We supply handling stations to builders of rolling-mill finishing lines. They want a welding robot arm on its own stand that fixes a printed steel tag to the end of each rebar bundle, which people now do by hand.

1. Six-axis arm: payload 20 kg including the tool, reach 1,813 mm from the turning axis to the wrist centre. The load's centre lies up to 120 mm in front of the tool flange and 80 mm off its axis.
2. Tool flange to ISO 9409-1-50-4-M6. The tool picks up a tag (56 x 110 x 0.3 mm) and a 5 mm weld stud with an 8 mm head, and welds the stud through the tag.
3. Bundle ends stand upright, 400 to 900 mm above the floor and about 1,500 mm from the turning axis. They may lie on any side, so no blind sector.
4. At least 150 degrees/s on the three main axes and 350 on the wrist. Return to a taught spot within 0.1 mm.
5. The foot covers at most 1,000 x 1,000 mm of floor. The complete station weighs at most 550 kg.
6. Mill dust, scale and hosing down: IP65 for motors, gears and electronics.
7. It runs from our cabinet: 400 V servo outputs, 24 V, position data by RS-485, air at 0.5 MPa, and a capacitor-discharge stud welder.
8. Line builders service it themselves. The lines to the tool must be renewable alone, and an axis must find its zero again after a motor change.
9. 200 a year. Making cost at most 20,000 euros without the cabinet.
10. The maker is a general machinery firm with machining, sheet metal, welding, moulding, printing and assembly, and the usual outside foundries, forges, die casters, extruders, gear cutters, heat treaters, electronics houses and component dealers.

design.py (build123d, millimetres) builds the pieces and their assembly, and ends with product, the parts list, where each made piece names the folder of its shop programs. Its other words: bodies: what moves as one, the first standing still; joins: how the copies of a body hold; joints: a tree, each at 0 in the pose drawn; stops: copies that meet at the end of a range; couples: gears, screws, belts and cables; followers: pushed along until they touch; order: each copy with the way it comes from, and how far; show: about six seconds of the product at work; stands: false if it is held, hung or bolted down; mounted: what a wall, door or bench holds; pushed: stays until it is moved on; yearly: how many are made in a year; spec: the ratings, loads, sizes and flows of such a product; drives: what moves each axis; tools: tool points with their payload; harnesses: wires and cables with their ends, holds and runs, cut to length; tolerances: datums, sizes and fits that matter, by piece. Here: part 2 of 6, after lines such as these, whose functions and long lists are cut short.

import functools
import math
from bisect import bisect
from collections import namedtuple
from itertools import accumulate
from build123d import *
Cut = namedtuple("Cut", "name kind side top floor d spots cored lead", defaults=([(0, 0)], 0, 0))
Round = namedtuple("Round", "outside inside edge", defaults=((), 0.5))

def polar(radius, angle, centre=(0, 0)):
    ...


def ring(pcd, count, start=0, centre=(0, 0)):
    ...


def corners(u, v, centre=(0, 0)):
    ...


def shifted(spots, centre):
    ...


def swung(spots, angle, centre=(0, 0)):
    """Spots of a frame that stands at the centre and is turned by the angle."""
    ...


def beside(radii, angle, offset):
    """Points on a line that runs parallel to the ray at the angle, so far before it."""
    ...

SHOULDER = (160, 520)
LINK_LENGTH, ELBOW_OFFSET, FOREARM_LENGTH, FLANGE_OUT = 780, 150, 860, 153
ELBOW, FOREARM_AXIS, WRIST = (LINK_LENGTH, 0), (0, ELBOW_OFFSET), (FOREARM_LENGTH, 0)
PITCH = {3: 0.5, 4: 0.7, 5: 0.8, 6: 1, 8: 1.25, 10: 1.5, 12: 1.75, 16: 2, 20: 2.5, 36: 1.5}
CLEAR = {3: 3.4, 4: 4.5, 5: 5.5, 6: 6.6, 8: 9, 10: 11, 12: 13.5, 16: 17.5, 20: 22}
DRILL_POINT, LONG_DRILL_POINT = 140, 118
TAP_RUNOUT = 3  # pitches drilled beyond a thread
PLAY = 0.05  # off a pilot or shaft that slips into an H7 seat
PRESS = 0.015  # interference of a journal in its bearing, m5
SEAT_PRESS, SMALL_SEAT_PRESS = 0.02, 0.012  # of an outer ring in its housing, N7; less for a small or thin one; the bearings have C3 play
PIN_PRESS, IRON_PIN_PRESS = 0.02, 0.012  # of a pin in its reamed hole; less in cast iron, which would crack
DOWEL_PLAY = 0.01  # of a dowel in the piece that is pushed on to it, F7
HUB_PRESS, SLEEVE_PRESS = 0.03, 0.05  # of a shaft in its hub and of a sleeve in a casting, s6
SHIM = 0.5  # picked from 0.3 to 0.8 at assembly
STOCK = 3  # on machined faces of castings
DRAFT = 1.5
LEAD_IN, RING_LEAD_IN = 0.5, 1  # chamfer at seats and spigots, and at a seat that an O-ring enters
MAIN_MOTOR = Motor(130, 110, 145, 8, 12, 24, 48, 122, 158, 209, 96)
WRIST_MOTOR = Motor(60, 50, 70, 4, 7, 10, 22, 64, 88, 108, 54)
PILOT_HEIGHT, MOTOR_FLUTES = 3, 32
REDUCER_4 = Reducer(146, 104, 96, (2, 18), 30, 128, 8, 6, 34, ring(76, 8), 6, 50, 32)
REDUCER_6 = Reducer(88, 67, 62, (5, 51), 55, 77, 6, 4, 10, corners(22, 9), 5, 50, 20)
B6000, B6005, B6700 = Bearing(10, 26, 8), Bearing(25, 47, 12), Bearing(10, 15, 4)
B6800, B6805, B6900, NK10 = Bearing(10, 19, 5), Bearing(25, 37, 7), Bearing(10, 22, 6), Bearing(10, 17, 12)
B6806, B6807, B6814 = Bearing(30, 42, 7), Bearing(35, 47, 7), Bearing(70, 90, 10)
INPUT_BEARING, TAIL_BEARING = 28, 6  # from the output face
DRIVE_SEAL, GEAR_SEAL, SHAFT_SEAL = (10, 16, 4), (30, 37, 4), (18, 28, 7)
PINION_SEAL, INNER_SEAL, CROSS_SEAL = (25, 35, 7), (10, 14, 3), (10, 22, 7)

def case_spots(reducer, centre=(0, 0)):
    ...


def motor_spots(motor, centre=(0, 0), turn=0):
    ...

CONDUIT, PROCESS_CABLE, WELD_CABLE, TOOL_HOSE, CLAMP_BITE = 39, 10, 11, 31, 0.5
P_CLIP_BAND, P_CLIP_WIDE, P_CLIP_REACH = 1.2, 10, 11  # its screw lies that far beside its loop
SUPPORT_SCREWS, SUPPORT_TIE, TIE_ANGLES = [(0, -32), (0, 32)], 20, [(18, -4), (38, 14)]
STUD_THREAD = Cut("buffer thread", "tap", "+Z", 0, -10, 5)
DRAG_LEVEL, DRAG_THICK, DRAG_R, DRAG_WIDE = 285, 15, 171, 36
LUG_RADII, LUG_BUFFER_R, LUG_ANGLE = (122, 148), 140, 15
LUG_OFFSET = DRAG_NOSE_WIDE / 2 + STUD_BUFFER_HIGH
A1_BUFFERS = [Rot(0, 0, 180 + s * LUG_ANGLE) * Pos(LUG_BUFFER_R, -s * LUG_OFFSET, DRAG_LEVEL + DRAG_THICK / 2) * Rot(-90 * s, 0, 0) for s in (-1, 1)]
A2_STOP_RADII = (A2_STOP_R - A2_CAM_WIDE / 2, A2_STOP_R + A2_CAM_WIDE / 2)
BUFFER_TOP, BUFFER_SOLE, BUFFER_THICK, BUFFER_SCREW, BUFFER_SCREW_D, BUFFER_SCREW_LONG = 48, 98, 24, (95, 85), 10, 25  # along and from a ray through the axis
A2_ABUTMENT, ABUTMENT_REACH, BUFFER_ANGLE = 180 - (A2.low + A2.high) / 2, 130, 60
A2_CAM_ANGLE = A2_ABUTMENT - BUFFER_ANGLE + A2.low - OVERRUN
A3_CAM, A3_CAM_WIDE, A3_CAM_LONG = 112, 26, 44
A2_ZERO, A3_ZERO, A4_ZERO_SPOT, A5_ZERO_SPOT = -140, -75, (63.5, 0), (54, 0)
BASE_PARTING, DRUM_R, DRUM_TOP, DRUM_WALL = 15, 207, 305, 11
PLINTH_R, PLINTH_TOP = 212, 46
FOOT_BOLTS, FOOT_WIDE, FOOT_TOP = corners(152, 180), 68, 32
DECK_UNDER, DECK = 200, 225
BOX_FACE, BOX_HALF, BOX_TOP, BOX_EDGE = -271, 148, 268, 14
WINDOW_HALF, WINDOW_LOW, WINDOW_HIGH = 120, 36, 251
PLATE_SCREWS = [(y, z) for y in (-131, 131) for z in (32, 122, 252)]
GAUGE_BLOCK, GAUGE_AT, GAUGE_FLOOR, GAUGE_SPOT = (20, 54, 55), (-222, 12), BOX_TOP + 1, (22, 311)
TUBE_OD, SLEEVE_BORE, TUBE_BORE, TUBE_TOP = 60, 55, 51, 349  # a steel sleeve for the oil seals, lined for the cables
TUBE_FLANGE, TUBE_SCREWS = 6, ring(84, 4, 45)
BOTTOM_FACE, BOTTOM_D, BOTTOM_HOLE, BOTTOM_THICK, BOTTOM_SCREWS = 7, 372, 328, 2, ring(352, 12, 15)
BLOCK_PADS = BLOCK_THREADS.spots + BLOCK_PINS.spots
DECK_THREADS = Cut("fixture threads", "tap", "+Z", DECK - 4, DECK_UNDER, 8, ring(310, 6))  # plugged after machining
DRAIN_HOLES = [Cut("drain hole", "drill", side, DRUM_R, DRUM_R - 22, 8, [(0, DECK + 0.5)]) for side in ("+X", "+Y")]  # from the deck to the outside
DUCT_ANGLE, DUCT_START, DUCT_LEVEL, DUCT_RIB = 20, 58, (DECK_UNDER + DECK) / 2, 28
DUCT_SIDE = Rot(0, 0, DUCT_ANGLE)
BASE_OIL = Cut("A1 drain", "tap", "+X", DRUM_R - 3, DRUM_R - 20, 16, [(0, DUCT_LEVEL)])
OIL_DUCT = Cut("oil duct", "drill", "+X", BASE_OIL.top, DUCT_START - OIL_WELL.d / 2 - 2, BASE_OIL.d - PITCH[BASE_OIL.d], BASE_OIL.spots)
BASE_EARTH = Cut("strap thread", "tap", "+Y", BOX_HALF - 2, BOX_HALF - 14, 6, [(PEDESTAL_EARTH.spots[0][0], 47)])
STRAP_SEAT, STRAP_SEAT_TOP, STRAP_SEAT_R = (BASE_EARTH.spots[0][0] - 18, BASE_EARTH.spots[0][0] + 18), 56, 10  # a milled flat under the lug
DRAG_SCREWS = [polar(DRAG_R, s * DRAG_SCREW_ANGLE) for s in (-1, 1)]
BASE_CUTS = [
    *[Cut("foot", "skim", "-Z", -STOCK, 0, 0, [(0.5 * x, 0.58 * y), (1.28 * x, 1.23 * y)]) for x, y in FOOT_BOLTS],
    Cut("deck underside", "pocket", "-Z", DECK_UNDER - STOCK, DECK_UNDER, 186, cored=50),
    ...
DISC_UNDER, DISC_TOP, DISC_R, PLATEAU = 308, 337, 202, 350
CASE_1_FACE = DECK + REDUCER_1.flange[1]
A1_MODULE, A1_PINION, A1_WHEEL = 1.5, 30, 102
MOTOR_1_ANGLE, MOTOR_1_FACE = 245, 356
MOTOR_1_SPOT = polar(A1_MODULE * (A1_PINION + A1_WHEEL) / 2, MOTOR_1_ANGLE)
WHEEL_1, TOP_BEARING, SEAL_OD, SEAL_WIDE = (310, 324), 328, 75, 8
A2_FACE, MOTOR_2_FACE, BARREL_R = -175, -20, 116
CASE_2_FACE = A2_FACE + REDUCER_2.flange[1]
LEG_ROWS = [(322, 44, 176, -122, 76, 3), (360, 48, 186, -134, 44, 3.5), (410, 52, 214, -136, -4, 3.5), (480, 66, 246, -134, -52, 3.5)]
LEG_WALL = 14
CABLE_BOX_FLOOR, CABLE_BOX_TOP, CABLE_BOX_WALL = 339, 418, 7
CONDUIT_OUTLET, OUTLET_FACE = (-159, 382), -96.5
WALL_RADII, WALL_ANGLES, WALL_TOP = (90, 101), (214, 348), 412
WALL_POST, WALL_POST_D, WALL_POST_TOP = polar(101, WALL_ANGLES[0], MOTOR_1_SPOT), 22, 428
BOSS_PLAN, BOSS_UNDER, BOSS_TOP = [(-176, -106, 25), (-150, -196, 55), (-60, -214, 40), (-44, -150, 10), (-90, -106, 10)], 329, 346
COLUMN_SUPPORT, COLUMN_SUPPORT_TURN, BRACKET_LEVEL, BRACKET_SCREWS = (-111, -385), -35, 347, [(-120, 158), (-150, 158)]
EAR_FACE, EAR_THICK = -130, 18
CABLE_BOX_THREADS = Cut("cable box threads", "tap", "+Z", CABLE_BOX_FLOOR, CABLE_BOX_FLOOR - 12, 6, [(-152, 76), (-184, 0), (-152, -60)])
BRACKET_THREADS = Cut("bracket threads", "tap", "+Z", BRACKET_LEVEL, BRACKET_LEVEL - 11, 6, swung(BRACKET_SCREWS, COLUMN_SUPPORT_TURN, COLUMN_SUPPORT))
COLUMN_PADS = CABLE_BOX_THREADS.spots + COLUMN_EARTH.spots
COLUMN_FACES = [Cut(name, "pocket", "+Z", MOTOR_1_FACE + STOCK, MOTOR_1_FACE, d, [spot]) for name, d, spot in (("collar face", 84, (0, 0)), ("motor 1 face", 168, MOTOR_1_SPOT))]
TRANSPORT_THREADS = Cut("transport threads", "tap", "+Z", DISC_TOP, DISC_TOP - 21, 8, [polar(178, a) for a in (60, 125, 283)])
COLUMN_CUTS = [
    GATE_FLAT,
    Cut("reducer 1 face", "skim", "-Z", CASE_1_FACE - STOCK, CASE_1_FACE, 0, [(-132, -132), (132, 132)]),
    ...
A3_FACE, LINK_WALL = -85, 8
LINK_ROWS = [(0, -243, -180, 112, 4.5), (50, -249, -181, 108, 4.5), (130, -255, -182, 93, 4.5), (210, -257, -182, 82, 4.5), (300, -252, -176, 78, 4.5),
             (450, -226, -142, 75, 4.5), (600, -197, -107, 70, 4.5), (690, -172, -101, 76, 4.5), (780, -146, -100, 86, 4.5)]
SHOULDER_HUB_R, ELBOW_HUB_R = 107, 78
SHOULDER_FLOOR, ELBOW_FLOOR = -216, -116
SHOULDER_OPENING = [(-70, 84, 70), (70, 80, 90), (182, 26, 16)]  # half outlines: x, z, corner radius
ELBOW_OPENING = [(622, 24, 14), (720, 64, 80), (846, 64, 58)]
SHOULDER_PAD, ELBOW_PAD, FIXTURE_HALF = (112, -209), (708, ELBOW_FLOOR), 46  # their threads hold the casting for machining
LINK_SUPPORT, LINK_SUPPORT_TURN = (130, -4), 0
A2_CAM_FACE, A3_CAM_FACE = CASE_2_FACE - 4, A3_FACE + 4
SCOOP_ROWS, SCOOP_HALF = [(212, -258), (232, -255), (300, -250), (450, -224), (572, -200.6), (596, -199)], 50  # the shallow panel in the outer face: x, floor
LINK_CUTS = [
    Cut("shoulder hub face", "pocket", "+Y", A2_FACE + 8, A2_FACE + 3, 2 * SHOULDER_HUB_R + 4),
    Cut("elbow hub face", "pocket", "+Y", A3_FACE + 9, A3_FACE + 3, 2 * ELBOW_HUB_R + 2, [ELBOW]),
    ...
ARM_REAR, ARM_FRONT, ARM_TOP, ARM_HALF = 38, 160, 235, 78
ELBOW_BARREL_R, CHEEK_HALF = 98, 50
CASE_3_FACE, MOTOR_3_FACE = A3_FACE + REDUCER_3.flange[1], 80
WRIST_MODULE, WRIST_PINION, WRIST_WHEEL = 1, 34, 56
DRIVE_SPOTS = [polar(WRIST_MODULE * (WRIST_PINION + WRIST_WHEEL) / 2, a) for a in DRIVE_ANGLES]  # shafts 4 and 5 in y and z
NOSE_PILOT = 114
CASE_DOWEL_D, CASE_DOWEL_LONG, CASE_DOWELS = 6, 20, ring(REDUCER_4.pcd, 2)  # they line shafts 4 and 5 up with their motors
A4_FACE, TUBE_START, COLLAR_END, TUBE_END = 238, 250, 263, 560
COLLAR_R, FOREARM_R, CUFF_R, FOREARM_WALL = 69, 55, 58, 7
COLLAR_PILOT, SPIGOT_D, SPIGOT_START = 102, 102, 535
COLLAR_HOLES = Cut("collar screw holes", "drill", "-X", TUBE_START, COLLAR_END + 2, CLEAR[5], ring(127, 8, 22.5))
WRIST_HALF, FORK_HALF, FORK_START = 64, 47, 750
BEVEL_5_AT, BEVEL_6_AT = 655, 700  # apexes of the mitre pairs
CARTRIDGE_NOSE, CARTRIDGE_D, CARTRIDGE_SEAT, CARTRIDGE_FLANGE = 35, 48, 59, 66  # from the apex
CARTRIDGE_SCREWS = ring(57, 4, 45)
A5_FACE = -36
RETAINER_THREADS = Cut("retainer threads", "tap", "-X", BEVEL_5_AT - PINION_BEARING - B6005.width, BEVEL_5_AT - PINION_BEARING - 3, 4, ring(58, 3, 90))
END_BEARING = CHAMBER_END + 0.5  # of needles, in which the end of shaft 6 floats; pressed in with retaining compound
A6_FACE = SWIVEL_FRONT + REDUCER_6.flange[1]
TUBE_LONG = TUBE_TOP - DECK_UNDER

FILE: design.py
SEAL_SLEEVE = Round([(TUBE_OD + SLEEVE_PRESS, TUBE_LONG)], [(SLEEVE_BORE, TUBE_LONG)], 0.8)
PRESS_SEAL_D, PRESS_SEAL_HIGH, SEAL_COLLAR_LIP, SEAL_COLLAR_SPIGOT = 58, 18, 1.5, 6
SEAL_COLLAR = Round([(TUBE_OD + 2 + SLEEVE_PRESS, SEAL_COLLAR_SPIGOT), (65, 20)], [(TUBE_BORE + 2, SEAL_COLLAR_LIP), (PRESS_SEAL_D, 20)])
CABLE_TUBE_CUTS = [Cut("screw holes", "drill", "-Z", 0, TUBE_FLANGE + 1, CLEAR[5], TUBE_SCREWS)]
PINION_1_FACE, PINION_1_LONG = 18, 42
PINION_1 = Round([(A1_MODULE * (A1_PINION + 2), PINION_1_FACE), (38, PINION_1_LONG)], [(MAIN_MOTOR.shaft, PINION_1_LONG)])

SPLINE_MODULE, SPLINE_ANGLE, SPLINE_PLAY, SPLINE_TEETH, HOLLOW_TEETH = 0.5, 25, 0.01, 18, 30
SPLINE_LONG, HOLLOW_SPLINE, SPLINE_LEAD, END_FLOAT = 15, 21, 1.2, 1.5
SPLINE_START = WRIST_MOTOR.reach - SPLINE_LONG
SPLINE_NECK = 6.5  # for the hob to run out
SHAFT_D, PIN_D, PIN_LONG = 10, 3, 20
JOURNAL, PIN_SEAT = SHAFT_D + 0.005, PIN_D - PIN_PRESS  # k5; gears and pulleys are pushed on and pinned
NEEDLE_TRACK, NEEDLE_TRACK_LONG = SHAFT_D - 0.005, NK10.width + 4  # h5, which leaves the pressed-in needle bearing 0.018 of play
COUPLING = Round([(15, 2 * SPLINE_LONG)], [(SPLINE_MODULE * (SPLINE_TEETH - 2), 2 * SPLINE_LONG)], 0.8)
CASE_PILOT, GEAR_FLOOR, CASE_4_FACE = 22, 176, A4_FACE - REDUCER_4.flange[1]
CASE_START = ARM_FRONT - CASE_PILOT
CASE_FLOOR, CASE_LONG = GEAR_FLOOR - CASE_START, CASE_4_FACE - CASE_START
GEAR_CASE = Round([(NOSE_PILOT - 3 * PLAY, CASE_PILOT), (REDUCER_4.od, CASE_LONG)],
                  [(67, CASE_PILOT), (WRIST_MOTOR.pilot, CASE_PILOT + 4), (GEAR_SEAL[1], CASE_FLOOR - B6806.width), (B6806.od - SMALL_SEAT_PRESS, CASE_FLOOR),
                   (76, CASE_LONG - 13), (REDUCER_4.pilot, CASE_LONG)])
MOTOR_6_TURN, CASE_4_OIL = -45, [(0, 56)]
CASE_4_SIDES = (("+X", 1), ("-Y", -1))  # the filler, which is the level hole too, and the drain
CASE_4_PLUGS = [Cut("oil plug thread", "tap", side, 68 * s, 56 * s, 10, CASE_4_OIL) for side, s in CASE_4_SIDES]
KEEPER_THREADS = Cut("keeper threads", "tap", "+Z", CASE_FLOOR, CASE_FLOOR - 6.5, 3, ring(49, 3, 90))
GEAR_CASE_CUTS = [
    Cut("pinion wells", "pocket", "+Z", CASE_LONG, CASE_FLOOR, 39, DRIVE_SPOTS),
    Cut("bearing seats", "seat", "+Z", CASE_FLOOR, CASE_FLOOR - B6000.width, B6000.od - SMALL_SEAT_PRESS, DRIVE_SPOTS),
    Cut("bearing reliefs", "pocket", "+Z", CASE_FLOOR - B6000.width, CASE_FLOOR - B6000.width - 1, 21, DRIVE_SPOTS),
    Cut("shaft holes", "drill", "+Z", CASE_FLOOR - B6000.width, -1, 14, DRIVE_SPOTS),
    Cut("screw holes", "drill", "+Z", CASE_LONG, CASE_PILOT - 1, CLEAR[6], case_spots(REDUCER_4)),
    Cut("zeroing hole", "ream", "+Z", CASE_LONG, CASE_LONG - 10, 5, [A4_ZERO_SPOT]),
    Cut("dowel holes", "ream", "-Z", CASE_PILOT, CASE_PILOT + CASE_DOWEL_LONG / 2 + 1, CASE_DOWEL_D + DOWEL_PLAY, CASE_DOWELS),
    Cut("motor 6 corners", "pocket", "-Z", 0, CASE_PILOT, 26, motor_spots(WRIST_MOTOR, turn=MOTOR_6_TURN)),
    Cut("motor 6 threads", "tap", "-Z", CASE_PILOT, CASE_PILOT + 10.5, 4, motor_spots(WRIST_MOTOR, turn=MOTOR_6_TURN)),
    Cut("rear bearing seats", "seat", "-Z", 0, B6800.width, B6800.od - SMALL_SEAT_PRESS, DRIVE_SPOTS),
    Cut("seal seats", "pocket", "-Z", B6800.width, B6800.width + DRIVE_SEAL[2] + 1, DRIVE_SEAL[1], DRIVE_SPOTS),
    *[Cut("oil plug seat", "pocket", side, 74 * s, 68 * s, 18, CASE_4_OIL) for side, s in CASE_4_SIDES],
    *CASE_4_PLUGS,
    *[Cut("oil way", "drill", side, 54 * s, 36 * s, 6.6, CASE_4_OIL) for side, s in CASE_4_SIDES],
]
DRIVE_START, DRIVE_END = ARM_REAR + WRIST_MOTOR.reach + END_FLOAT, 205
GEAR_FACE, PINION_LONG = 9, 30
DRIVE_PIN = GEAR_FLOOR + PINION_LONG / 2
DRIVE_PINION = Round([(15, 1), (WRIST_MODULE * (WRIST_PINION + 2), GEAR_FACE + 3), (20, PINION_LONG - 1), (15, PINION_LONG)], [(SHAFT_D, PINION_LONG)], 0.3)
GEAR_4_START, GEAR_4_SCREWS = 197, ring(42, 6)
GEAR_4 = Round([(WRIST_MODULE * (WRIST_WHEEL + 2), GEAR_FACE), (36 - PLAY, GEAR_FACE + 3)], [(32, GEAR_FACE + 3)], 0.3)
GEAR_4_CUTS = [Cut("screw holes", "drill", "-Z", 0, GEAR_FACE + 1, CLEAR[3], GEAR_4_SCREWS)]
# Shaft 5 is splined in gear 5, and pressed in oil-tight from the seat on; the bores on both sides of the spline let the broach pass
HOLLOW_SHAFT, HOLLOW_BORE, HOLLOW_START, HOLLOW_SEAT = 18, 11, 200, 210
HOLLOW_GROUND = HOLLOW_SHAFT - 2 * PLAY
HOLLOW_MITRE_LONG, HOLLOW_MITRE_FLOOR = 45, 24
HOLLOW_END = BEVEL_5_AT - HOLLOW_MITRE_FLOOR - END_FLOAT
HOLLOW_LONG = HOLLOW_END - HOLLOW_START
HOLLOW_SPLINES = [(0, HOLLOW_SPLINE), (HOLLOW_END - HOLLOW_SEAT, HOLLOW_LONG)]  # as the wrist goes on, its spigot enters first, then shaft 5, then shaft 6
GEAR_5_START, GEAR_5_TEETH, GEAR_5_LONG = ARM_FRONT + PILOT_HEIGHT + 0.5, 15.5, 71
GEAR_5 = Round([(B6806.bore + PRESS, GEAR_FLOOR - GEAR_5_START), (33, GEAR_5_TEETH), (WRIST_MODULE * (WRIST_WHEEL + 2), GEAR_5_TEETH + GEAR_FACE), (30, GEAR_5_LONG)],
               [(18, HOLLOW_START - GEAR_5_START), (SPLINE_MODULE * (HOLLOW_TEETH - 2), HOLLOW_SEAT - GEAR_5_START), (HOLLOW_GROUND - HUB_PRESS, GEAR_5_LONG)], 0.3)
RETAINER_THICK = 9
RETAINER = Round([(68, RETAINER_THICK)], [(PINION_SEAL[1], PINION_SEAL[2] + 0.5), (30, RETAINER_THICK)], 0.3)
RETAINER_CUTS = [Cut("screw holes", "drill", "-Z", 0, RETAINER_THICK + 1, CLEAR[4], [(y, -z) for y, z in RETAINER_THREADS.spots])]
MITRE_MODULE, MITRE_TEETH, MITRE_FRONT, MITRE_PIN = 2, 20, 15, 28
SHAFT_6_START, SHAFT_6_END = ARM_FRONT + WRIST_MOTOR.reach + END_FLOAT, END_BEARING + NK10.width
CARTRIDGE_LONG, PULLEY_PIN, CROSS_END = WRIST_HALF - CARTRIDGE_NOSE, 68.5, 86
# Shafts: length, cross pins, start of the journal
DRIVE_SHAFT = (DRIVE_END - DRIVE_START, [DRIVE_PIN - DRIVE_START], 70)
CLIP_GROOVE, CLIP_THICK, CLIP_AT = 8, 1, CASE_START - 1  # DIN 6799; clip and pinion shut both bearings in against their shoulders
SHAFT_6 = (SHAFT_6_END - SHAFT_6_START, [BEVEL_6_AT - MITRE_PIN - SHAFT_6_START], 444)  # it whirls at about 9,000 rpm, and runs at 5,250
SPACER_LONG = BEVEL_6_AT - CARTRIDGE_NOSE - BEVEL_5_AT + MITRE_FRONT
GEAR_SPACER = Round([(11.6, 2), (14, SPACER_LONG)], [(SHAFT_D + 0.2, SPACER_LONG)], 0.1)  # takes the thrust of shaft 6 to its bearing
CROSS_SHAFT = (CROSS_END - MITRE_FRONT, [MITRE_PIN - MITRE_FRONT, PULLEY_PIN - MITRE_FRONT])
CARTRIDGE = Round([(B6807.bore + PRESS, B6807.width), (38, 10), (CARTRIDGE_D - PLAY, CARTRIDGE_SEAT - CARTRIDGE_NOSE), (CARTRIDGE_FLANGE, CARTRIDGE_LONG)],
                  [(B6000.od - SMALL_SEAT_PRESS, B6000.width), (CROSS_SEAL[1], CARTRIDGE_LONG - B6000.width), (B6000.od - SMALL_SEAT_PRESS, CARTRIDGE_LONG)])
CARTRIDGE_CUTS = [Cut("screw holes", "drill", "+Z", CARTRIDGE_LONG, CARTRIDGE_SEAT - CARTRIDGE_NOSE - 1, CLEAR[4], CARTRIDGE_SCREWS)]
BELT_PITCH, PITCH_LINE, GROOVE_WIDE, GROOVE_DEEP = 5, 0.57, 3.2, 2.2  # HTD 5M
PULLEY_TEETH, LARGE_TEETH, SMALL_TEETH = 28, 40, 25  # a like pair for A6; the large one drives the small one on reducer 5
PULLEY_D, LARGE_D, SMALL_D = (round(teeth * BELT_PITCH / math.pi - 2 * PITCH_LINE, 1) for teeth in (PULLEY_TEETH, LARGE_TEETH, SMALL_TEETH))
WAVE_5_END, WAVE_5_SHOULDER = INPUT_BEARING + B6805.width, 28  # the small pulley's hub shuts the inner ring in
PULLEY_FACE, PULLEY_LONG, SMALL_LONG, SMALL_WEB = 12, CROSS_END - WRIST_HALF - SHIM, CROSS_END + A5_FACE - WAVE_5_END, 6
PULLEY_RIM, PULLEY_SCREWS = CROSS_END - PULLEY_FACE - WRIST_HALF, ring(18, 4)
PULLEY, LARGE_PULLEY = (Round([(PIN_LONG, PULLEY_LONG - PULLEY_FACE - 2), (round(d) + 4, PULLEY_LONG - PULLEY_FACE), (d, PULLEY_LONG)], [(SHAFT_D, PULLEY_LONG)], 0.3)
                        for d in (PULLEY_D, LARGE_D))
SMALL_PULLEY = Round([(WAVE_5_SHOULDER, 1.5), (43, SMALL_LONG - PULLEY_FACE), (SMALL_D, SMALL_LONG)], [(SHAFT_D, SMALL_WEB), (26, SMALL_LONG)], 0.3)
SMALL_PULLEY_CUTS = [Cut("screw holes", "drill", "-Z", 0, SMALL_WEB + 1, CLEAR[3], PULLEY_SCREWS)]
BELT_WIDE, BELT_THICK = 9, 2.2

FOREARM_FLANGE = Round([(2 * COLLAR_R, TUBE_START - A4_FACE + 1.5), (COLLAR_PILOT - PLAY, TUBE_START - A4_FACE + 5.5)],
                       [(REDUCER_4.hub, 1.5), (SHAFT_SEAL[1], TUBE_START - A4_FACE + 1.5), (92, TUBE_START - A4_FACE + 5.5)])
FOREARM_FLANGE_CUTS = [Cut("reducer screw holes", "drill", "+Z", 13.5, 0, CLEAR[6], REDUCER_4.out_spots),
                       Cut("collar threads", "tap", "+Z", 13.5, -2, 5, COLLAR_HOLES.spots), Cut("zeroing hole", "drill", "+Z", 13.5, -1, CLEAR[6], [A4_ZERO_SPOT])]
# Tool face to ISO 9409-1-50-4-M6
FLANGE_LONG, ISO_SCREWS, ISO_DOWEL, ISO_RECESS = FLANGE_OUT - A6_FACE + 3, ring(50, 4, 45), (0, 25), 31.5
TOOL_FLANGE = Round([(68, FLANGE_LONG - 6), (63 - PLAY, FLANGE_LONG)], [(REDUCER_6.hub, 3), (22, FLANGE_LONG - 6), (ISO_RECESS, FLANGE_LONG)])
TOOL_FLANGE_CUTS = [Cut("screw seats", "pocket", "+Z", FLANGE_LONG, FLANGE_LONG - 10, 9.5, REDUCER_6.out_spots),
                    Cut("screw holes", "drill", "+Z", FLANGE_LONG - 10, 2, CLEAR[5], REDUCER_6.out_spots),
                    Cut("tool threads", "tap", "+Z", FLANGE_LONG, FLANGE_LONG - 12, 6, ISO_SCREWS),
                    Cut("dowel hole", "ream", "+Z", FLANGE_LONG, FLANGE_LONG - 8, 6, [ISO_DOWEL])]
FLANGE_ZERO_HOLE = Cut("zeroing hole, reamed to its floor", "drill", "-X", -34, -30, 4, [(0, 7)])  # a forked gauge lines it up with one in the case of reducer 6

# ---------------------------------------------------------------- connector plate, board and cable box

PLATE_THICK, PLATE_GASKET, PLATE_HALF, PLATE_LOW, PLATE_HIGH = 6, 4, 141, 20, 265
# The plate is screwed down on spacers in a gasket of closed-cell EPDM foam, which it squeezes by 38% there and by 28% or more between them
PLATE_SPACER = (8, 5.3, 2.5)
PLATE_BACK = BOX_FACE - PLATE_SPACER[2]
PLATE_FACE = PLATE_BACK - PLATE_THICK
HOODS, HOOD_SCREWS, SOCKET_HIGH, HOOD_HIGH, GLAND_HIGH = [(8, 135), (-66, 135)], corners(22, 66), 28, 76, 29
PEG_D, PEG_AT, PEG_RISE = 5, 42, 10
DATA_SOCKET, BLIND_CAP, AIR_INLETS, EARTH_BOLT = (86, 230), (8, 232), [(-40, 236), (-90, 236)], (102, 48)
BOARD, BOARD_CENTRE, BOARD_HOLES, BOARD_THICK, STANDOFF = (68, 116), (82, 128), corners(29, 53), 1.6, 10
SEALING_WASHER = (7, 3.2, 1)  # under the standoffs' screws
RESOLVER_PLUGS = [(-26, 15 * k - 40) for k in range(6)]
TIE_BAR, TIE_BAR_FOOT, TIE_BAR_SPOT, TIE_BAR_SCREWS = (30, 160, 5), 52, (-29, 125), [(-26, 0), (-44, 0)]
PLATE_CUTS = [Cut("socket threads", "tap", "-X", PLATE_FACE, PLATE_BACK + 2, 4, [p for c in HOODS for p in shifted(HOOD_SCREWS, c)] + shifted([p[::-1] for p in TIE_BAR_SCREWS], TIE_BAR_SPOT)),
              Cut("earth thread", "tap", "-X", PLATE_FACE, PLATE_BACK + 3, 8, [EARTH_BOLT]),
              Cut("screw holes", "drill", "-X", PLATE_FACE, PLATE_BACK + 1, CLEAR[5], PLATE_SCREWS),
              Cut("standoff holes", "drill", "-X", PLATE_FACE, PLATE_BACK + 1, CLEAR[3], shifted(BOARD_HOLES, BOARD_CENTRE))]
LID_THICK = 4
ROOF_END, ROOF_SIDES, ROOF_TIE = 36, (-22, 63), (-72, 54)  # the lid goes on as a roof over the press seal, and the harness is tied under it
# Where the harness leaves the base, and where the leads of motor 6 enter the arm, the cores are spread and potted in a bushing
HARNESS_BUSHING, LEAD_BUSHING = Round([(36, 32)], [(23, 32)], 1), Round([(16, 16)], [(8, 16)])
LID_THREADS = Cut("lid threads", "tap", "+Z", CABLE_BOX_TOP, CABLE_BOX_TOP - 11, 5, [(-134, 92), (-238, 20), (-238, -20), (-134, -30), (-190, -86), (-134, -92)])
OUTLET_THREAD = Cut("fitting thread", "tap", "-Y", OUTLET_FACE, -88, 36, [CONDUIT_OUTLET])
CABLE_BOX_CUTS = [
    Cut("underside", "skim", "-Z", CABLE_BOX_FLOOR - STOCK - 1, CABLE_BOX_FLOOR, 0, [(-252, -104), (-122, 104)]),
    Cut("screw holes", "drill", "-Z", CABLE_BOX_FLOOR, CABLE_BOX_FLOOR + 8, CLEAR[6], CABLE_BOX_THREADS.spots),
    Cut("rim", "skim", "+Z", CABLE_BOX_TOP + STOCK, CABLE_BOX_TOP, 0, [(-252, -104), (-122, 104)]),
    LID_THREADS,
    Cut("fitting seat", "pocket", "-Y", -101, OUTLET_FACE, CONDUIT + 8, [CONDUIT_OUTLET]),
    Cut("conduit outlet", "pocket", "-Y", OUTLET_FACE, -88, OUTLET_THREAD.d - 2.5, [CONDUIT_OUTLET]),
    Cut("harness inlet", "pocket", "+X", -125, -138, 56, [(ROOF_TIE[1], CABLE_BOX_TOP - 20)]),
]
# The conduit's bracket, in its support's frame; the process cables come up round two teeth on its edge and are tied to them
BRACKET_THICK, TEETH, TOOTH_HALF, TOOTH_LONG = 8, (-50, -35), 4, 14
BRACKET_PLAN = [(14, -42, 6), (14, 42, 30), (-106, 172, 10), (-163, 172, 8), (-163, 148, 10), (TEETH[0] - TOOTH_HALF, 40, 20),
                *[(x + s * TOOTH_HALF, y, 2) for x in TEETH for s, y in ((-1, TOOTH_LONG), (-1, 0), (1, 0), (1, TOOTH_LONG))][1:], (-13, TOOTH_LONG, 2), (-13, -42, 6)]
BRACKET_CUTS = [Cut("support threads", "tap", "+Z", BRACKET_THICK, -2, 5, SUPPORT_SCREWS)]

# ---------------------------------------------------------------- tool, from the flange

TOOL_PLATE, TOOL_HALF, TOOL_LOW, TOOL_HIGH = 12, 55, -58, 195
GUN_D, GUN_END, PISTON_END, STUD_AT, GUN_LIFT = 50, 250, 316, 350, 6
CENTRING = 5  # into the flange
CENTRING_RING = Round([(ISO_RECESS - PLAY, CENTRING + TOOL_PLATE), (36, CENTRING + TOOL_PLATE + 3)], [(22, CENTRING + TOOL_PLATE + 3)])
GUN_SCREWS = ring(70, 4)
GUN_SOCKET = Round([(80, 10), (60, 66)], [(40, 10), (GUN_D, 66)])
GUN_SOCKET_CUTS = [Cut("screw holes", "drill", "-Z", 0, 11, CLEAR[5], GUN_SCREWS), Cut("set screw threads", "tap", "+Y", 30, 23, 5, [(0, 28), (0, 54)])]
RAIL_SPOT, RAIL_THICK, RAIL_HIGH, RAIL_END = (-48, -12), 10, 60, 255
RAIL_SCREWS = shifted([(0, -24), (0, 24)], RAIL_SPOT)
CYLINDER_START, CYLINDER_THICK, CYLINDER_HIGH, CUP_STROKE = 85, 17, 50, 20
CYLINDER_Y = RAIL_SPOT[0] - (RAIL_THICK + CYLINDER_THICK) / 2
CYLINDER_PORTS = (130, 240)
CYLINDER_SCREWS = [(118, RAIL_SPOT[1]), (222, RAIL_SPOT[1])]
# A P-clip on the rail holds the three hoses, and one under it the vacuum hose
RAIL_UNDER, HOSE_CLIP_AT, HOSE_CLIP_BORE = RAIL_SPOT[1] - RAIL_HIGH / 2, 200, 4
HOSE_CLIP_THREAD = Cut("hose clip thread", "tap", "-Z", RAIL_UNDER, RAIL_UNDER + 10, 4, [(HOSE_CLIP_AT - P_CLIP_REACH, RAIL_SPOT[0])])
BUNDLE_CLIP_THREAD = Cut("bundle clip thread", "tap", "-Y", RAIL_SPOT[0] - RAIL_THICK / 2, RAIL_SPOT[0] + RAIL_THICK / 2 + 2, 4, [(62, -4)])
RAIL_CUTS = [Cut("end threads", "tap", "-X", TOOL_PLATE, TOOL_PLATE + 16, 5, RAIL_SCREWS),
             Cut("cylinder threads", "tap", "-Y", RAIL_SPOT[0] - RAIL_THICK / 2, RAIL_SPOT[0] + RAIL_THICK / 2 + 2, 5, CYLINDER_SCREWS),
             HOSE_CLIP_THREAD, BUNDLE_CLIP_THREAD]
CUP_PLATE_AT, CUP_PLATE_THICK, CUP_SPOT, CUP_D = RAIL_END + CUP_STROKE + 12, 12, (0, -42), 42
PILOT_HOLE = (-59, 124)  # in the cup plate's tongue; a pin on the tag printer's chute enters it and lines cup and tag up
CUP_PLATE = [(-80, -42, 6), (-20, -62, 20), (26, -62, 12), (26, 26, 16), (-38, 26, 10), (-38, 142, 18), (-80, 142, 18)]
CUP_PLATE_SCREWS = [(CYLINDER_Y, RAIL_SPOT[1] + s * 8) for s in (-1, 1)]
CUP_PLATE_CUTS = [Cut("cup threads", "tap", "+X", CUP_PLATE_AT + CUP_PLATE_THICK, CUP_PLATE_AT - 3, 8, [CUP_SPOT]),
                  Cut("screw holes", "drill", "+X", CUP_PLATE_AT + CUP_PLATE_THICK, CUP_PLATE_AT - 0.5, CLEAR[5], CUP_PLATE_SCREWS)]
TAG, TAG_AT = (56, 110, 0.3), STUD_AT + 8
LASER, CAMERA = (24, 46, 46, 3), (29, 29, 36, 20)  # wide, high, long, lens
HOSE_CUFF, HOSE_CUFF_ENDS, HOSE_CUFF_SCREWS = Pos(32, -74, 10) * Rot(-20, 0, 0) * Rot(0, -90, 0), (-26, 52), [(-39, 30), (-34, 46)]
HOSE_CUFF_FLANGE = [(-78, 26, 3), (-35, 23, 4), (-26, 56, 4), (-68, 58, 3)]
LASER_SPOT, CAMERA_SPOT, SENSOR_SCREWS = (-28, 124), (-26, 80), [(0, -9), (0, 9)]
TOOL_EARTH = Cut("earth thread", "tap", "+X", TOOL_PLATE, -2, 6, [(10, 178)])
TOOL_PLATE_CUTS = [Cut("centring seat", "seat", "+X", TOOL_PLATE, -0.5, ISO_RECESS - 2 * PLAY), TOOL_EARTH,
                   Cut("flange screw seats", "pocket", "+X", TOOL_PLATE, 5.5, 11, ISO_SCREWS),
                   Cut("flange screw holes", "drill", "+X", 5.5, -0.5, CLEAR[6], ISO_SCREWS),
                   Cut("dowel hole", "ream", "+X", TOOL_PLATE, -0.5, 6, [ISO_DOWEL]),
                   Cut("gun socket and holder threads", "tap", "+X", TOOL_PLATE, -2, 5, GUN_SCREWS + HOSE_CUFF_SCREWS),
                   Cut("rail screw holes", "drill", "+X", TOOL_PLATE, -0.5, CLEAR[5], RAIL_SCREWS),
                   Cut("sensor screw holes", "drill", "+X", TOOL_PLATE, -0.5, CLEAR[4], shifted(SENSOR_SCREWS, LASER_SPOT) + shifted(SENSOR_SCREWS, CAMERA_SPOT))]
CHUCK_SHANK, STUD_HEAD, CHUCK_GRIP, CHUCK_SLIT = 12, 8, 0.1, (0.8, 28)  # the two jaws spring on the stud's head and let go at about 20 N
CHUCK_LONG = STUD_AT + 4 - PISTON_END + CHUCK_SHANK
CHUCK = Round([(12 - PLAY, CHUCK_SHANK), (16, CHUCK_SHANK + 4), (11, CHUCK_LONG)], [(6, CHUCK_LONG - 6), (STUD_HEAD - CHUCK_GRIP, CHUCK_LONG)], 0.3)
CHUCK_NUT = Round([(26, 20)], [(20, 12), (17.5, 16), (12, 20)], 0.3)

# ---------------------------------------------------------------- features

UP = (Align.CENTER, Align.CENTER, Align.MIN)
CUT = Mode.SUBTRACT


def facing(side, level=0, spot=(0, 0)):
    """The plane at that level and spot whose normal is the side, such as "-Y"."""
    k = "XYZ".index(side[1])
    origin, normal = list(spot), [0, 0, 0]
    origin.insert(k, level)
    normal[k] = 1 if side[0] == "+" else -1
    return Plane(origin, x_dir=(0, 1, 0) if k == 0 else (1, 0, 0), z_dir=normal)


def outline(points, plane=Plane.XY):
    """A sketch through corners (u, v) or (u, v, radius)."""
    area = sum(a[0] * b[1] - a[1] * b[0] for a, b in zip(points, [*points[1:], points[0]]))
    with BuildSketch() as sketch:
        with BuildLine():
            Polyline([p[:2] for p in (points if area > 0 else points[::-1])], close=True)
        make_face()
        for u, v, radius in (p for p in points if len(p) > 2):
            fillet(sketch.vertices().sort_by_distance((u, v, 0))[0], radius)
    return plane * sketch.face()


def both_sides(half):
    """An outline that is symmetric about its first axis."""
    return [*half, *[(p[0], -p[1], *p[2:]) for p in reversed(half)]]


def revolved(profile, side="+Z", spot=(0, 0), mode=Mode.ADD):
    """Revolves corners (radius, level[, corner radius]) about the axis through the spot."""
    at = facing(side, 0, spot)
    revolve(outline(profile, Plane(at.origin, x_dir=at.x_dir, z_dir=-at.y_dir)), Axis(at.origin, at.z_dir), mode=mode)


def rod(d, start, end, spots=((0, 0),), axis="Z", mode=Mode.ADD):
    """Cylinders between two levels along an axis."""
    with Locations(*[facing("+" + axis, min(start, end), s).location for s in spots]):
        Cylinder(d / 2, abs(end - start), align=UP, mode=mode)


def sleeve(od, bore, start, end, mode=Mode.ADD):
    revolved([(bore / 2, start), (od / 2, start), (od / 2, end), (bore / 2, end)], mode=mode)


def block(x, y, z, radius=0, axis="Z", mode=Mode.ADD):
    """A box between limits, its edges along the axis rounded."""
    spans = [sorted(x), sorted(y), sorted(z)]
    low, high = spans.pop("XYZ".index(axis))
    (u0, u1), (v0, v1) = spans
    points = [(u, v, radius) if radius else (u, v) for u, v in ((u0, v0), (u1, v0), (u1, v1), (u0, v1))]
    extrude(outline(points, facing("-Y", high) if axis == "Y" else facing("+" + axis, low)), high - low, mode=mode)


def hexagon(across, start, end, mode=Mode.ADD):
    extrude(outline(ring(across / math.cos(math.pi / 6), 6), Plane.XY.offset(start)), end - start, mode=mode)


def drafted(face, plane, above, below=0, edge=0):
    """A cast block on a sketch in the parting plane, with draft to both sides and rounded far edges."""
    with BuildPart() as lump:
        for height in (below, above):
            if height:
                if lump.part:
                    mirror(about=Plane.XY, mode=Mode.REPLACE)
                extrude(face, height, dir=(0, 0, 1), taper=DRAFT)
                if edge:
                    fillet(lump.faces().sort_by(Axis.Z)[-1].edges(), edge)
    return plane * lump.part


def end_draft(side, level, pull, reach, spot=(0, 0), wide=600):
    """Leans a casting's end face back by one degree on both sides of the parting."""
    out, lean = facing(side, level, spot), reach * math.tan(math.radians(1.05))
    across = Plane(out.origin, x_dir=out.z_dir, z_dir=out.z_dir.cross(facing(pull).z_dir))
    extrude(outline([(0, 0), (-lean, reach), (1, reach), (1, -reach), (-lean, -reach)], across), wide / 2, both=True, mode=CUT)


def drill_size(cut):
    """Diameter and full depth of the hole that is drilled for a feature."""
    depth = abs(cut.top - cut.floor)
    if cut.kind == "tap":
        return round(cut.d - PITCH[cut.d], 2), depth + TAP_RUNOUT * PITCH[cut.d]
    return (round(cut.d) - 0.25 if cut.d > 13 else round(cut.d - 0.2, 1), depth + 1) if cut.kind == "ream" else (cut.d, depth)


def machine(cuts, places=(Location(),), tip=DRILL_POINT):
    """Takes machined features off the part that is being built; round ones may lie in slanted places."""
    holes = []
    for cut in cuts:
        depth, r = abs(cut.top - cut.floor), cut.d / 2
        if cut.kind == "skim":
            spans = list(zip(*cut.spots))
            spans.insert("XYZ".index(cut.side[1]), (cut.floor, cut.top + (1 if cut.side[0] == "+" else -1)))
            block(*spans, mode=CUT)
            continue
        if cut.kind == "spigot":
            profile = [(r - LEAD_IN, 0), (r, -LEAD_IN), (r, -depth), (cut.cored / 2, -depth), (cut.cored / 2, 0)]
        elif cut.kind == "pocket":
            profile = [(0, 0), (r, 0), (r, -depth), (0, -depth)]
        elif cut.kind == "seat":
            lead = cut.lead or LEAD_IN
            profile = [(0, 0), (r + lead, 0), (r, -lead), (r, -depth), (0, -depth)]
        else:
            d, full = drill_size(cut)
            step = [(r, -depth), (d / 2, -depth)] if d < cut.d else []
            profile = [(0, 0), (r, 0), *step, (d / 2, -full), (0, -full - d / 2 / math.tan(math.radians(tip / 2)))]
        cutter = Solid.revolve(outline(profile, Plane.XZ), 360, Axis.Z)
        placed = [place * facing(cut.side, cut.top, s).location * cutter for place in places for s in cut.spots]
        if cut.kind in ("drill", "ream", "tap"):
            holes += placed
        else:
            add(placed, mode=CUT)
    if holes:
        add(holes, mode=CUT)


def contour(steps, edge, inside=False):
    """Corners (radius, z) of a turned outside or bore, its free edges chamfered."""
    s, points, start = -1 if inside else 1, [], 0
    for k, (d, end) in enumerate(steps):
        r = d / 2
        free_start = d > 0 and (k == 0 or s * steps[k - 1][0] < s * d - 2 * edge)
        free_end = d > 0 and (k == len(steps) - 1 or s * steps[k + 1][0] < s * d - 2 * edge)
        points += [(r - s * edge, start), (r, start + edge)] if free_start else [(r, start)]
        points += [(r, end - edge), (r - s * edge, end)] if free_end else [(r, end)]
        start = end
    return points


def turned(shape):
    bore = contour(shape.inside or [(0, shape.outside[-1][1])], shape.edge, inside=True)
    revolved(contour(shape.outside, shape.edge) + bore[::-1])


def section(x, y0, y1, z0, z1, n):
    """A full oval across X: n = 2 is an ellipse, 6 nearly square. Both halves lean in from the parting by the draft."""
    y, half, mid, edges = (y0 + y1) / 2, (y1 - y0) / 2, (z0 + z1) / 2, []
    for high in (z1 - mid, z0 - mid):
        lean = min(math.tan(math.radians(DRAFT)) * abs(high), 0.6 * half)
        turns = [k * math.pi / 400 for k in range(401)]
        rise = [abs(math.sin(t)) ** (2 / n) if 0 < k < 400 else 0 for k, t in enumerate(turns)]
        fine = [Vector(x, y + (half - lean * r) * math.copysign(abs(math.cos(t)) ** (2 / n), math.cos(t)), mid + high * r) for t, r in zip(turns, rise)]
        run = [0, *accumulate((b - a).length for a, b in zip(fine, fine[1:]))]
        spots = [(bisect(run, s := run[-1] * k / 12) - 1, s) for k in range(1, 12)]
        points = [fine[0], *(fine[i] + (fine[i + 1] - fine[i]) * ((s - run[i]) / (run[i + 1] - run[i])) for i, s in spots), fine[-1]]
        ways = [Vector(0, -lean, way * high).normalized() * (run[-1] / 12) for way in (1, -1)]
        edges.append(Edge.make_spline(points, ways, parameters=list(range(13)), scale=False))
    return Wire(edges)


def even(rows):
    """Rows at even steps, on curves that pass through the given ones without overshoot."""
    steps = [math.hypot(b[0] - a[0], max(abs(v - u) for u, v in zip(a[1:5], b[1:5]))) for a, b in zip(rows, rows[1:])]
    rates = [[(v - u) / h for u, v in zip(a, b)] for a, b, h in zip(rows, rows[1:], steps)]
    slopes = [rates[0], *([2 * p * q / (p + q) if p * q > 0 else 0 for p, q in zip(a, b)] for a, b in zip(rates, rates[1:])), rates[-1]]
    out, count = [], min(max(round(sum(steps) / 25), 10), 40)
    for i in range(count):
        s, k = i * sum(steps) / (count - 1), 0
        while k < len(steps) - 1 and s > steps[k]:
            s, k = s - steps[k], k + 1
        t, h = s / steps[k], steps[k]
        out.append([(1 + 2 * t) * (1 - t) ** 2 * a + t * (1 - t) ** 2 * h * p + t * t * (3 - 2 * t) * b + t * t * (t - 1) * h * q
                    for a, b, p, q in zip(rows[k], rows[k + 1], slopes[k], slopes[k + 1])])
    return out


def lofted(rows, wall=0, at=Plane.XY):
    """A smooth solid through rows (x, y0, y1, z0, z1, n); with a wall, the room inside it."""
    rows = [(x, y0 + wall, y1 - wall, z0 + wall, z1 - wall, n) for x, y0, y1, z0, z1, n in rows]
    return Solid.make_loft([at * section(*row) for row in even(rows)])


def cushion(row, way):
    """Rows that close a link round its axis, from the tip up to the given row."""
    x, y0, y1, _, radius, n = row
    y, rows = (y0 + y1) / 2, []
    for f in (0.14, 0.25, 0.4, 0.55, 0.7, 0.82, 0.92, 0.98):
        out = math.sqrt(1 - f * f)
        half = (y1 - y0) / 2 * (1 - out ** n) ** (1 / n)
        rows.append((x + way * radius * out, y - half, y + half, -radius * f, radius * f, n))
    return rows

# ---------------------------------------------------------------- castings

@functools.cache
def base_outside():
    top_r = DRUM_R - 5
    with BuildPart() as base:
        box = drafted(outline(corners(90, BOX_HALF, (-200, 0))), Plane.XY.offset(BASE_PARTING), BOX_TOP - BASE_PARTING)
        add(box.fillet(BOX_EDGE, box.edges().group_by(Axis.Z)[-1].filter_by(Axis.X)))
        block((-300, BOX_FACE - STOCK), (-160, 160), (0, DRUM_TOP), mode=CUT)
        rod(2 * top_r - 8, 0, DRUM_TOP, mode=CUT)
        ledge, boss = DRUM_R - DRUM_WALL, DECK + 3 + STOCK
        revolved([(0, BOTTOM_FACE - STOCK), (ledge - 0.5, BOTTOM_FACE - STOCK), (ledge, BASE_PARTING), (PLINTH_R, BASE_PARTING), (PLINTH_R - 1, PLINTH_TOP, 3),
                  (DRUM_R, PLINTH_TOP + 3, 3), (top_r, DRUM_TOP, 2), (top_r - 9, DRUM_TOP, 2), (top_r - 12, DECK - 4, 8), (104, DECK - 4, 4), (100, boss, 3), (0, boss)])
        for x, y in DRAG_SCREWS:
            rib = outline(both_sides([(DRAG_R - 22, 22, 18), (top_r - 4, 22)]))
            add(drafted(rib, Plane((0, 0, DECK - 6), x_dir=(x, y, 0), z_dir=(0, 0, 1)), DRAG_LEVEL - DECK + 2))
            revolved([(0, DRAG_LEVEL - 6), (17, DRAG_LEVEL - 6), (16.5, DRAG_LEVEL + STOCK), (0, DRAG_LEVEL + STOCK)], spot=(x, y))
        duct = outline(both_sides([(96, DUCT_RIB / 2), (top_r - 4, DUCT_RIB / 2)]))
        add(DUCT_SIDE * drafted(duct, Plane.XY.offset(DUCT_LEVEL), DUCT_RIB / 2, edge=4))
        for spot in BLOCK_PADS:
            revolved([(0, BOX_TOP - 2), (9.2, BOX_TOP - 2), (8.5, GAUGE_FLOOR + 2), (0, GAUGE_FLOOR + 2)], spot=spot)
        for x, y in FOOT_BOLTS:
            reach, half = math.hypot(x, y) + FOOT_WIDE / 2, FOOT_WIDE / 2
            lug = outline(both_sides([(188, half + 14, 6), (reach, half - 3, half - 5)]))
            parting = Plane((0, 0, BASE_PARTING), x_dir=(x, y, 0), z_dir=(0, 0, 1))
            add(drafted(lug, parting, FOOT_TOP - BASE_PARTING, BASE_PARTING + STOCK, 2.5))
    return base.part


@functools.cache
def base_room():
    """The room under the deck, and the way to the connector plate."""
    r, roof = DRUM_R - DRUM_WALL, DECK_UNDER + 5
    with BuildPart() as room:
        block((BOX_FACE - 10, -120), (-WINDOW_HALF, WINDOW_HALF), (WINDOW_LOW, WINDOW_HIGH), 12, "X")
        rod(2 * DRUM_R - 8, roof - 16, DRUM_TOP, mode=CUT)
        revolved([(0, -10), (BOTTOM_HOLE / 2 - 1, -10), (BOTTOM_HOLE / 2, BOTTOM_FACE + 17, 4), (r, BOTTOM_FACE + 20, 4), (r - 4, roof, 10), (96, roof, 4),
                  (90, DECK_UNDER - STOCK, 3), (26, DECK_UNDER - STOCK), (26, DECK + 10), (0, DECK + 10)])
        duct = outline(both_sides([(80, DUCT_RIB / 2), (DRUM_R, DUCT_RIB / 2)]))
        add(DUCT_SIDE * drafted(duct, facing("-Z", DUCT_LEVEL), DUCT_RIB / 2, edge=4), mode=CUT)
    return room.part


def make_base():
    with BuildPart() as base:
        add(base_outside())
        add(base_room(), mode=CUT)
        block(STRAP_SEAT, (BASE_EARTH.top, BASE_EARTH.top + 3 * STRAP_SEAT_R), (0, STRAP_SEAT_TOP), STRAP_SEAT_R, mode=CUT)
        machine([*BASE_CUTS, DECK_THREADS, *DRAIN_HOLES, BASE_EARTH])
        machine([OIL_DUCT], [DUCT_SIDE], LONG_DRILL_POINT)
        machine([BASE_OIL], [DUCT_SIDE])
    return base.part


@functools.cache
def column_disc():
    with BuildPart() as disc:
        revolved([(0, TOP_BEARING - 1), (99, TOP_BEARING - 1, 5), (102, CASE_1_FACE - STOCK), (128, CASE_1_FACE - STOCK), (130, DISC_UNDER),
                  (131, DISC_TOP - 18, 5), (188, DISC_TOP - 18, 5), (190, DISC_UNDER), (DISC_R, DISC_UNDER), (DISC_R - 1, DISC_TOP, 4),
                  (122, DISC_TOP, 5), (112, PLATEAU, 8), (0, PLATEAU)])
        add(drafted(outline(BOSS_PLAN), Plane.XY.offset(BOSS_UNDER), BOSS_TOP - BOSS_UNDER, edge=6))
        for face in COLUMN_FACES:
            revolved([(0, DISC_TOP - 6), (face.d / 2 - 1, DISC_TOP - 6), (face.d / 2 - 2, face.top), (0, face.top)], spot=face.spots[0])
        for spots, r, level in ((COLUMN_PADS, 8, CABLE_BOX_FLOOR), (BRACKET_THREADS.spots, 10, BRACKET_LEVEL)):
            for spot in spots:
                revolved([(0, DISC_TOP - 6), (r + 1, DISC_TOP - 6), (r, level + 2), (0, level + 2)], spot=spot)
        (inner, outer), (start, finish), foot, r = WALL_RADII, WALL_ANGLES, DISC_TOP - 7, WALL_POST_D / 2
        across = Plane((*MOTOR_1_SPOT, 0), x_dir=(*polar(1, start), 0), z_dir=(*polar(1, start - 90), 0))
        revolve(outline([(inner, foot), (outer, foot), (outer - 2, WALL_TOP, 3), (inner + 2, WALL_TOP, 3)], across), Axis(across.origin, (0, 0, 1)), finish - start)
        revolved([(0, foot), (r + 2.5, foot), (r, WALL_POST_TOP, 2), (0, WALL_POST_TOP)], spot=WALL_POST)
        lug = Plane((0, 0, DRAG_LEVEL - 2), x_dir=(-1, 0, 0), z_dir=(0, 0, 1))
        extrude(outline(both_sides(beside(LUG_RADII, LUG_ANGLE, LUG_OFFSET)), lug), TOP_BEARING - DRAG_LEVEL)
    return disc.part


@functools.cache
def column_shoulder():
    """The hollow leg and the barrel that holds reducer 2 and motor 2."""
    upright = Plane((0, 0, 0), x_dir=(0, 0, 1), z_dir=(0, 1, 0))
    face, back = CASE_2_FACE - STOCK, MOTOR_2_FACE + STOCK
    with BuildPart() as shoulder:
        add(lofted(LEG_ROWS, at=upright))
        add(lofted([(LEG_ROWS[0][0] - 1, *LEG_ROWS[0][1:]), *LEG_ROWS[1:-1], (LEG_ROWS[-1][0] + 1, *LEG_ROWS[-1][1:])], LEG_WALL, upright), mode=CUT)
        block((88, 152), (-30, 90), (358, 398), 16, "Y", CUT)  # core window
        revolved([(0, face), (BARREL_R, face), (BARREL_R, -76, 30), (88, back - 6, 8), (88, back), (0, back)], "+Y", SHOULDER)
        stop = Plane((SHOULDER[0], CASE_2_FACE, SHOULDER[1]), x_dir=facing("-Y", 0, polar(1, A2_ABUTMENT)).origin, z_dir=(0, -1, 0))
        shelf = swung([(BARREL_R - 16, -BUFFER_TOP), (BARREL_R, -BUFFER_TOP), (BARREL_R, -BUFFER_SOLE - 8)], BUFFER_ANGLE)
        extrude(outline(both_sides([(*p, 6) for p in shelf]), stop), -16)
        extrude(outline(both_sides(swung([(70, -BUFFER_SOLE), (ABUTMENT_REACH, -BUFFER_SOLE), (ABUTMENT_REACH, -BUFFER_SOLE - 6)], BUFFER_ANGLE)), stop), BUFFER_THICK)
        extrude(outline([(52, 540), (44, 626, 6), (104, 604)], facing("-Y", EAR_FACE + EAR_THICK)), EAR_THICK)  # lifting ear
        revolved([(0, face - 1), (90, face - 1), (90, -100), (100, -96, 4), (100, -76, 10), (76, back - 26, 6), (52, back - 26), (52, back + 1), (0, back + 1)],
                 "+Y", SHOULDER, CUT)
    return shoulder.part


def column_casting():
    with BuildPart() as column:
        add(column_shoulder())
        block((0, 300), (-200, 200), (DISC_UNDER, TOP_BEARING + 2), mode=CUT)
        add(column_disc())
        rod(54, DISC_UNDER, MOTOR_1_FACE + 10, mode=CUT)
    return column.part


def make_column():
    with BuildPart() as column:
        add(column_casting())
        machine([*COLUMN_FACES, *COLUMN_CUTS, TRANSPORT_THREADS])
        machine([STUD_THREAD], A1_BUFFERS)
    return column.part


def link_rows():
    return [(x, y0, y1, -half, half, n) for x, y0, y1, half, n in LINK_ROWS]


def shoulder_cam():
    """Its ends lie flat on the buffers of A2."""
    (near, far), root = A2_STOP_RADII, -196
    with BuildPart() as cam:
        add(drafted(outline([(near, root), (far, root), (far, A2_CAM_FACE, 3), (near, A2_CAM_FACE, 3)]), Plane.XY, 64, 64))
        extrude(outline(both_sides(beside((near - 10, far + 20), A2_CAM_ANGLE, -BUFFER_TOP)), facing("-Y", A2_CAM_FACE + 1)), A2_CAM_FACE + 2 - root, mode=Mode.INTERSECT)
    return cam.part


@functools.cache
def link_scoop():
    return lofted([(x, y - 32, y, -SCOOP_HALF, SCOOP_HALF, 4.5) for x, y in SCOOP_ROWS])


@functools.cache
def link_outside():
    rows = link_rows()
    with BuildPart() as link:
        add(lofted(cushion(rows[0], -1) + rows + cushion(rows[-1], 1)[::-1]))
        for spot, r, face, back in (((0, 0), SHOULDER_HUB_R, A2_FACE, -212), (ELBOW, ELBOW_HUB_R, A3_FACE, -120)):
            revolved([(0, back), (r, back), (r, face + 7.5), (0, face + 7.5)], "+Y", spot)
            end_draft("+Y", face + 7, "+Z", r + 1, spot, 2 * r + 2)
        add(shoulder_cam())
        cam = LINK_LENGTH - A3_CAM
        block((cam - A3_CAM_WIDE / 2, cam + A3_CAM_WIDE / 2), (-108, A3_CAM_FACE), (-A3_CAM_LONG / 2, A3_CAM_LONG / 2), 8, "Y")
    return link.part


@functools.cache
def link_openings():
    with BuildPart() as openings:
        extrude(outline(both_sides(SHOULDER_OPENING), facing("-Y", SHOULDER_FLOOR)), 70)
        extrude(outline(both_sides(ELBOW_OPENING), facing("-Y", ELBOW_FLOOR)), 110)
    return openings.part


@functools.cache
def link_room():
    """The cable way from the shoulder opening to the elbow opening."""
    rows = link_rows()
    with BuildPart() as room:
        add(lofted(rows[1:], LINK_WALL))
        rod(176, -270, -160, axis="Y", mode=CUT)
        block((ELBOW_PAD[0] - 16, 800), (ELBOW_FLOOR, -90), (-90, 90), mode=CUT)
        block((730, 800), (-200, -90), (-90, 90), mode=CUT)
        block((60, LINK_SUPPORT[0] + 19), (SHOULDER_PAD[1], -170), (-120, 120), mode=CUT)
        add(link_openings())
    return room.part


def make_link_arm():
    with BuildPart() as link:
        add(link_outside())
        add(link_room(), mode=CUT)
        add(link_scoop(), mode=CUT)
        machine(LINK_CUTS)
    return link.part


def elbow_barrel(mode=Mode.ADD):
    r = ELBOW_BARREL_R
    revolved([(0, CASE_3_FACE - STOCK), (r - 1.5, CASE_3_FACE - STOCK), (r, 0), (r - 1, 22, 30), (70, MOTOR_3_FACE + STOCK), (0, MOTOR_3_FACE + STOCK)], "+Y", mode=mode)


def arm_body(rows, wall=0):
    return lofted([(x, z0, z1, -half, half, n) for x, half, z0, z1, n in rows], wall, Plane.XZ)


def arm_keel(rows, wall=0):
    return lofted([(z, x0, x1, -half, half, n) for z, x0, x1, half, n in rows], wall, Plane.ZX)
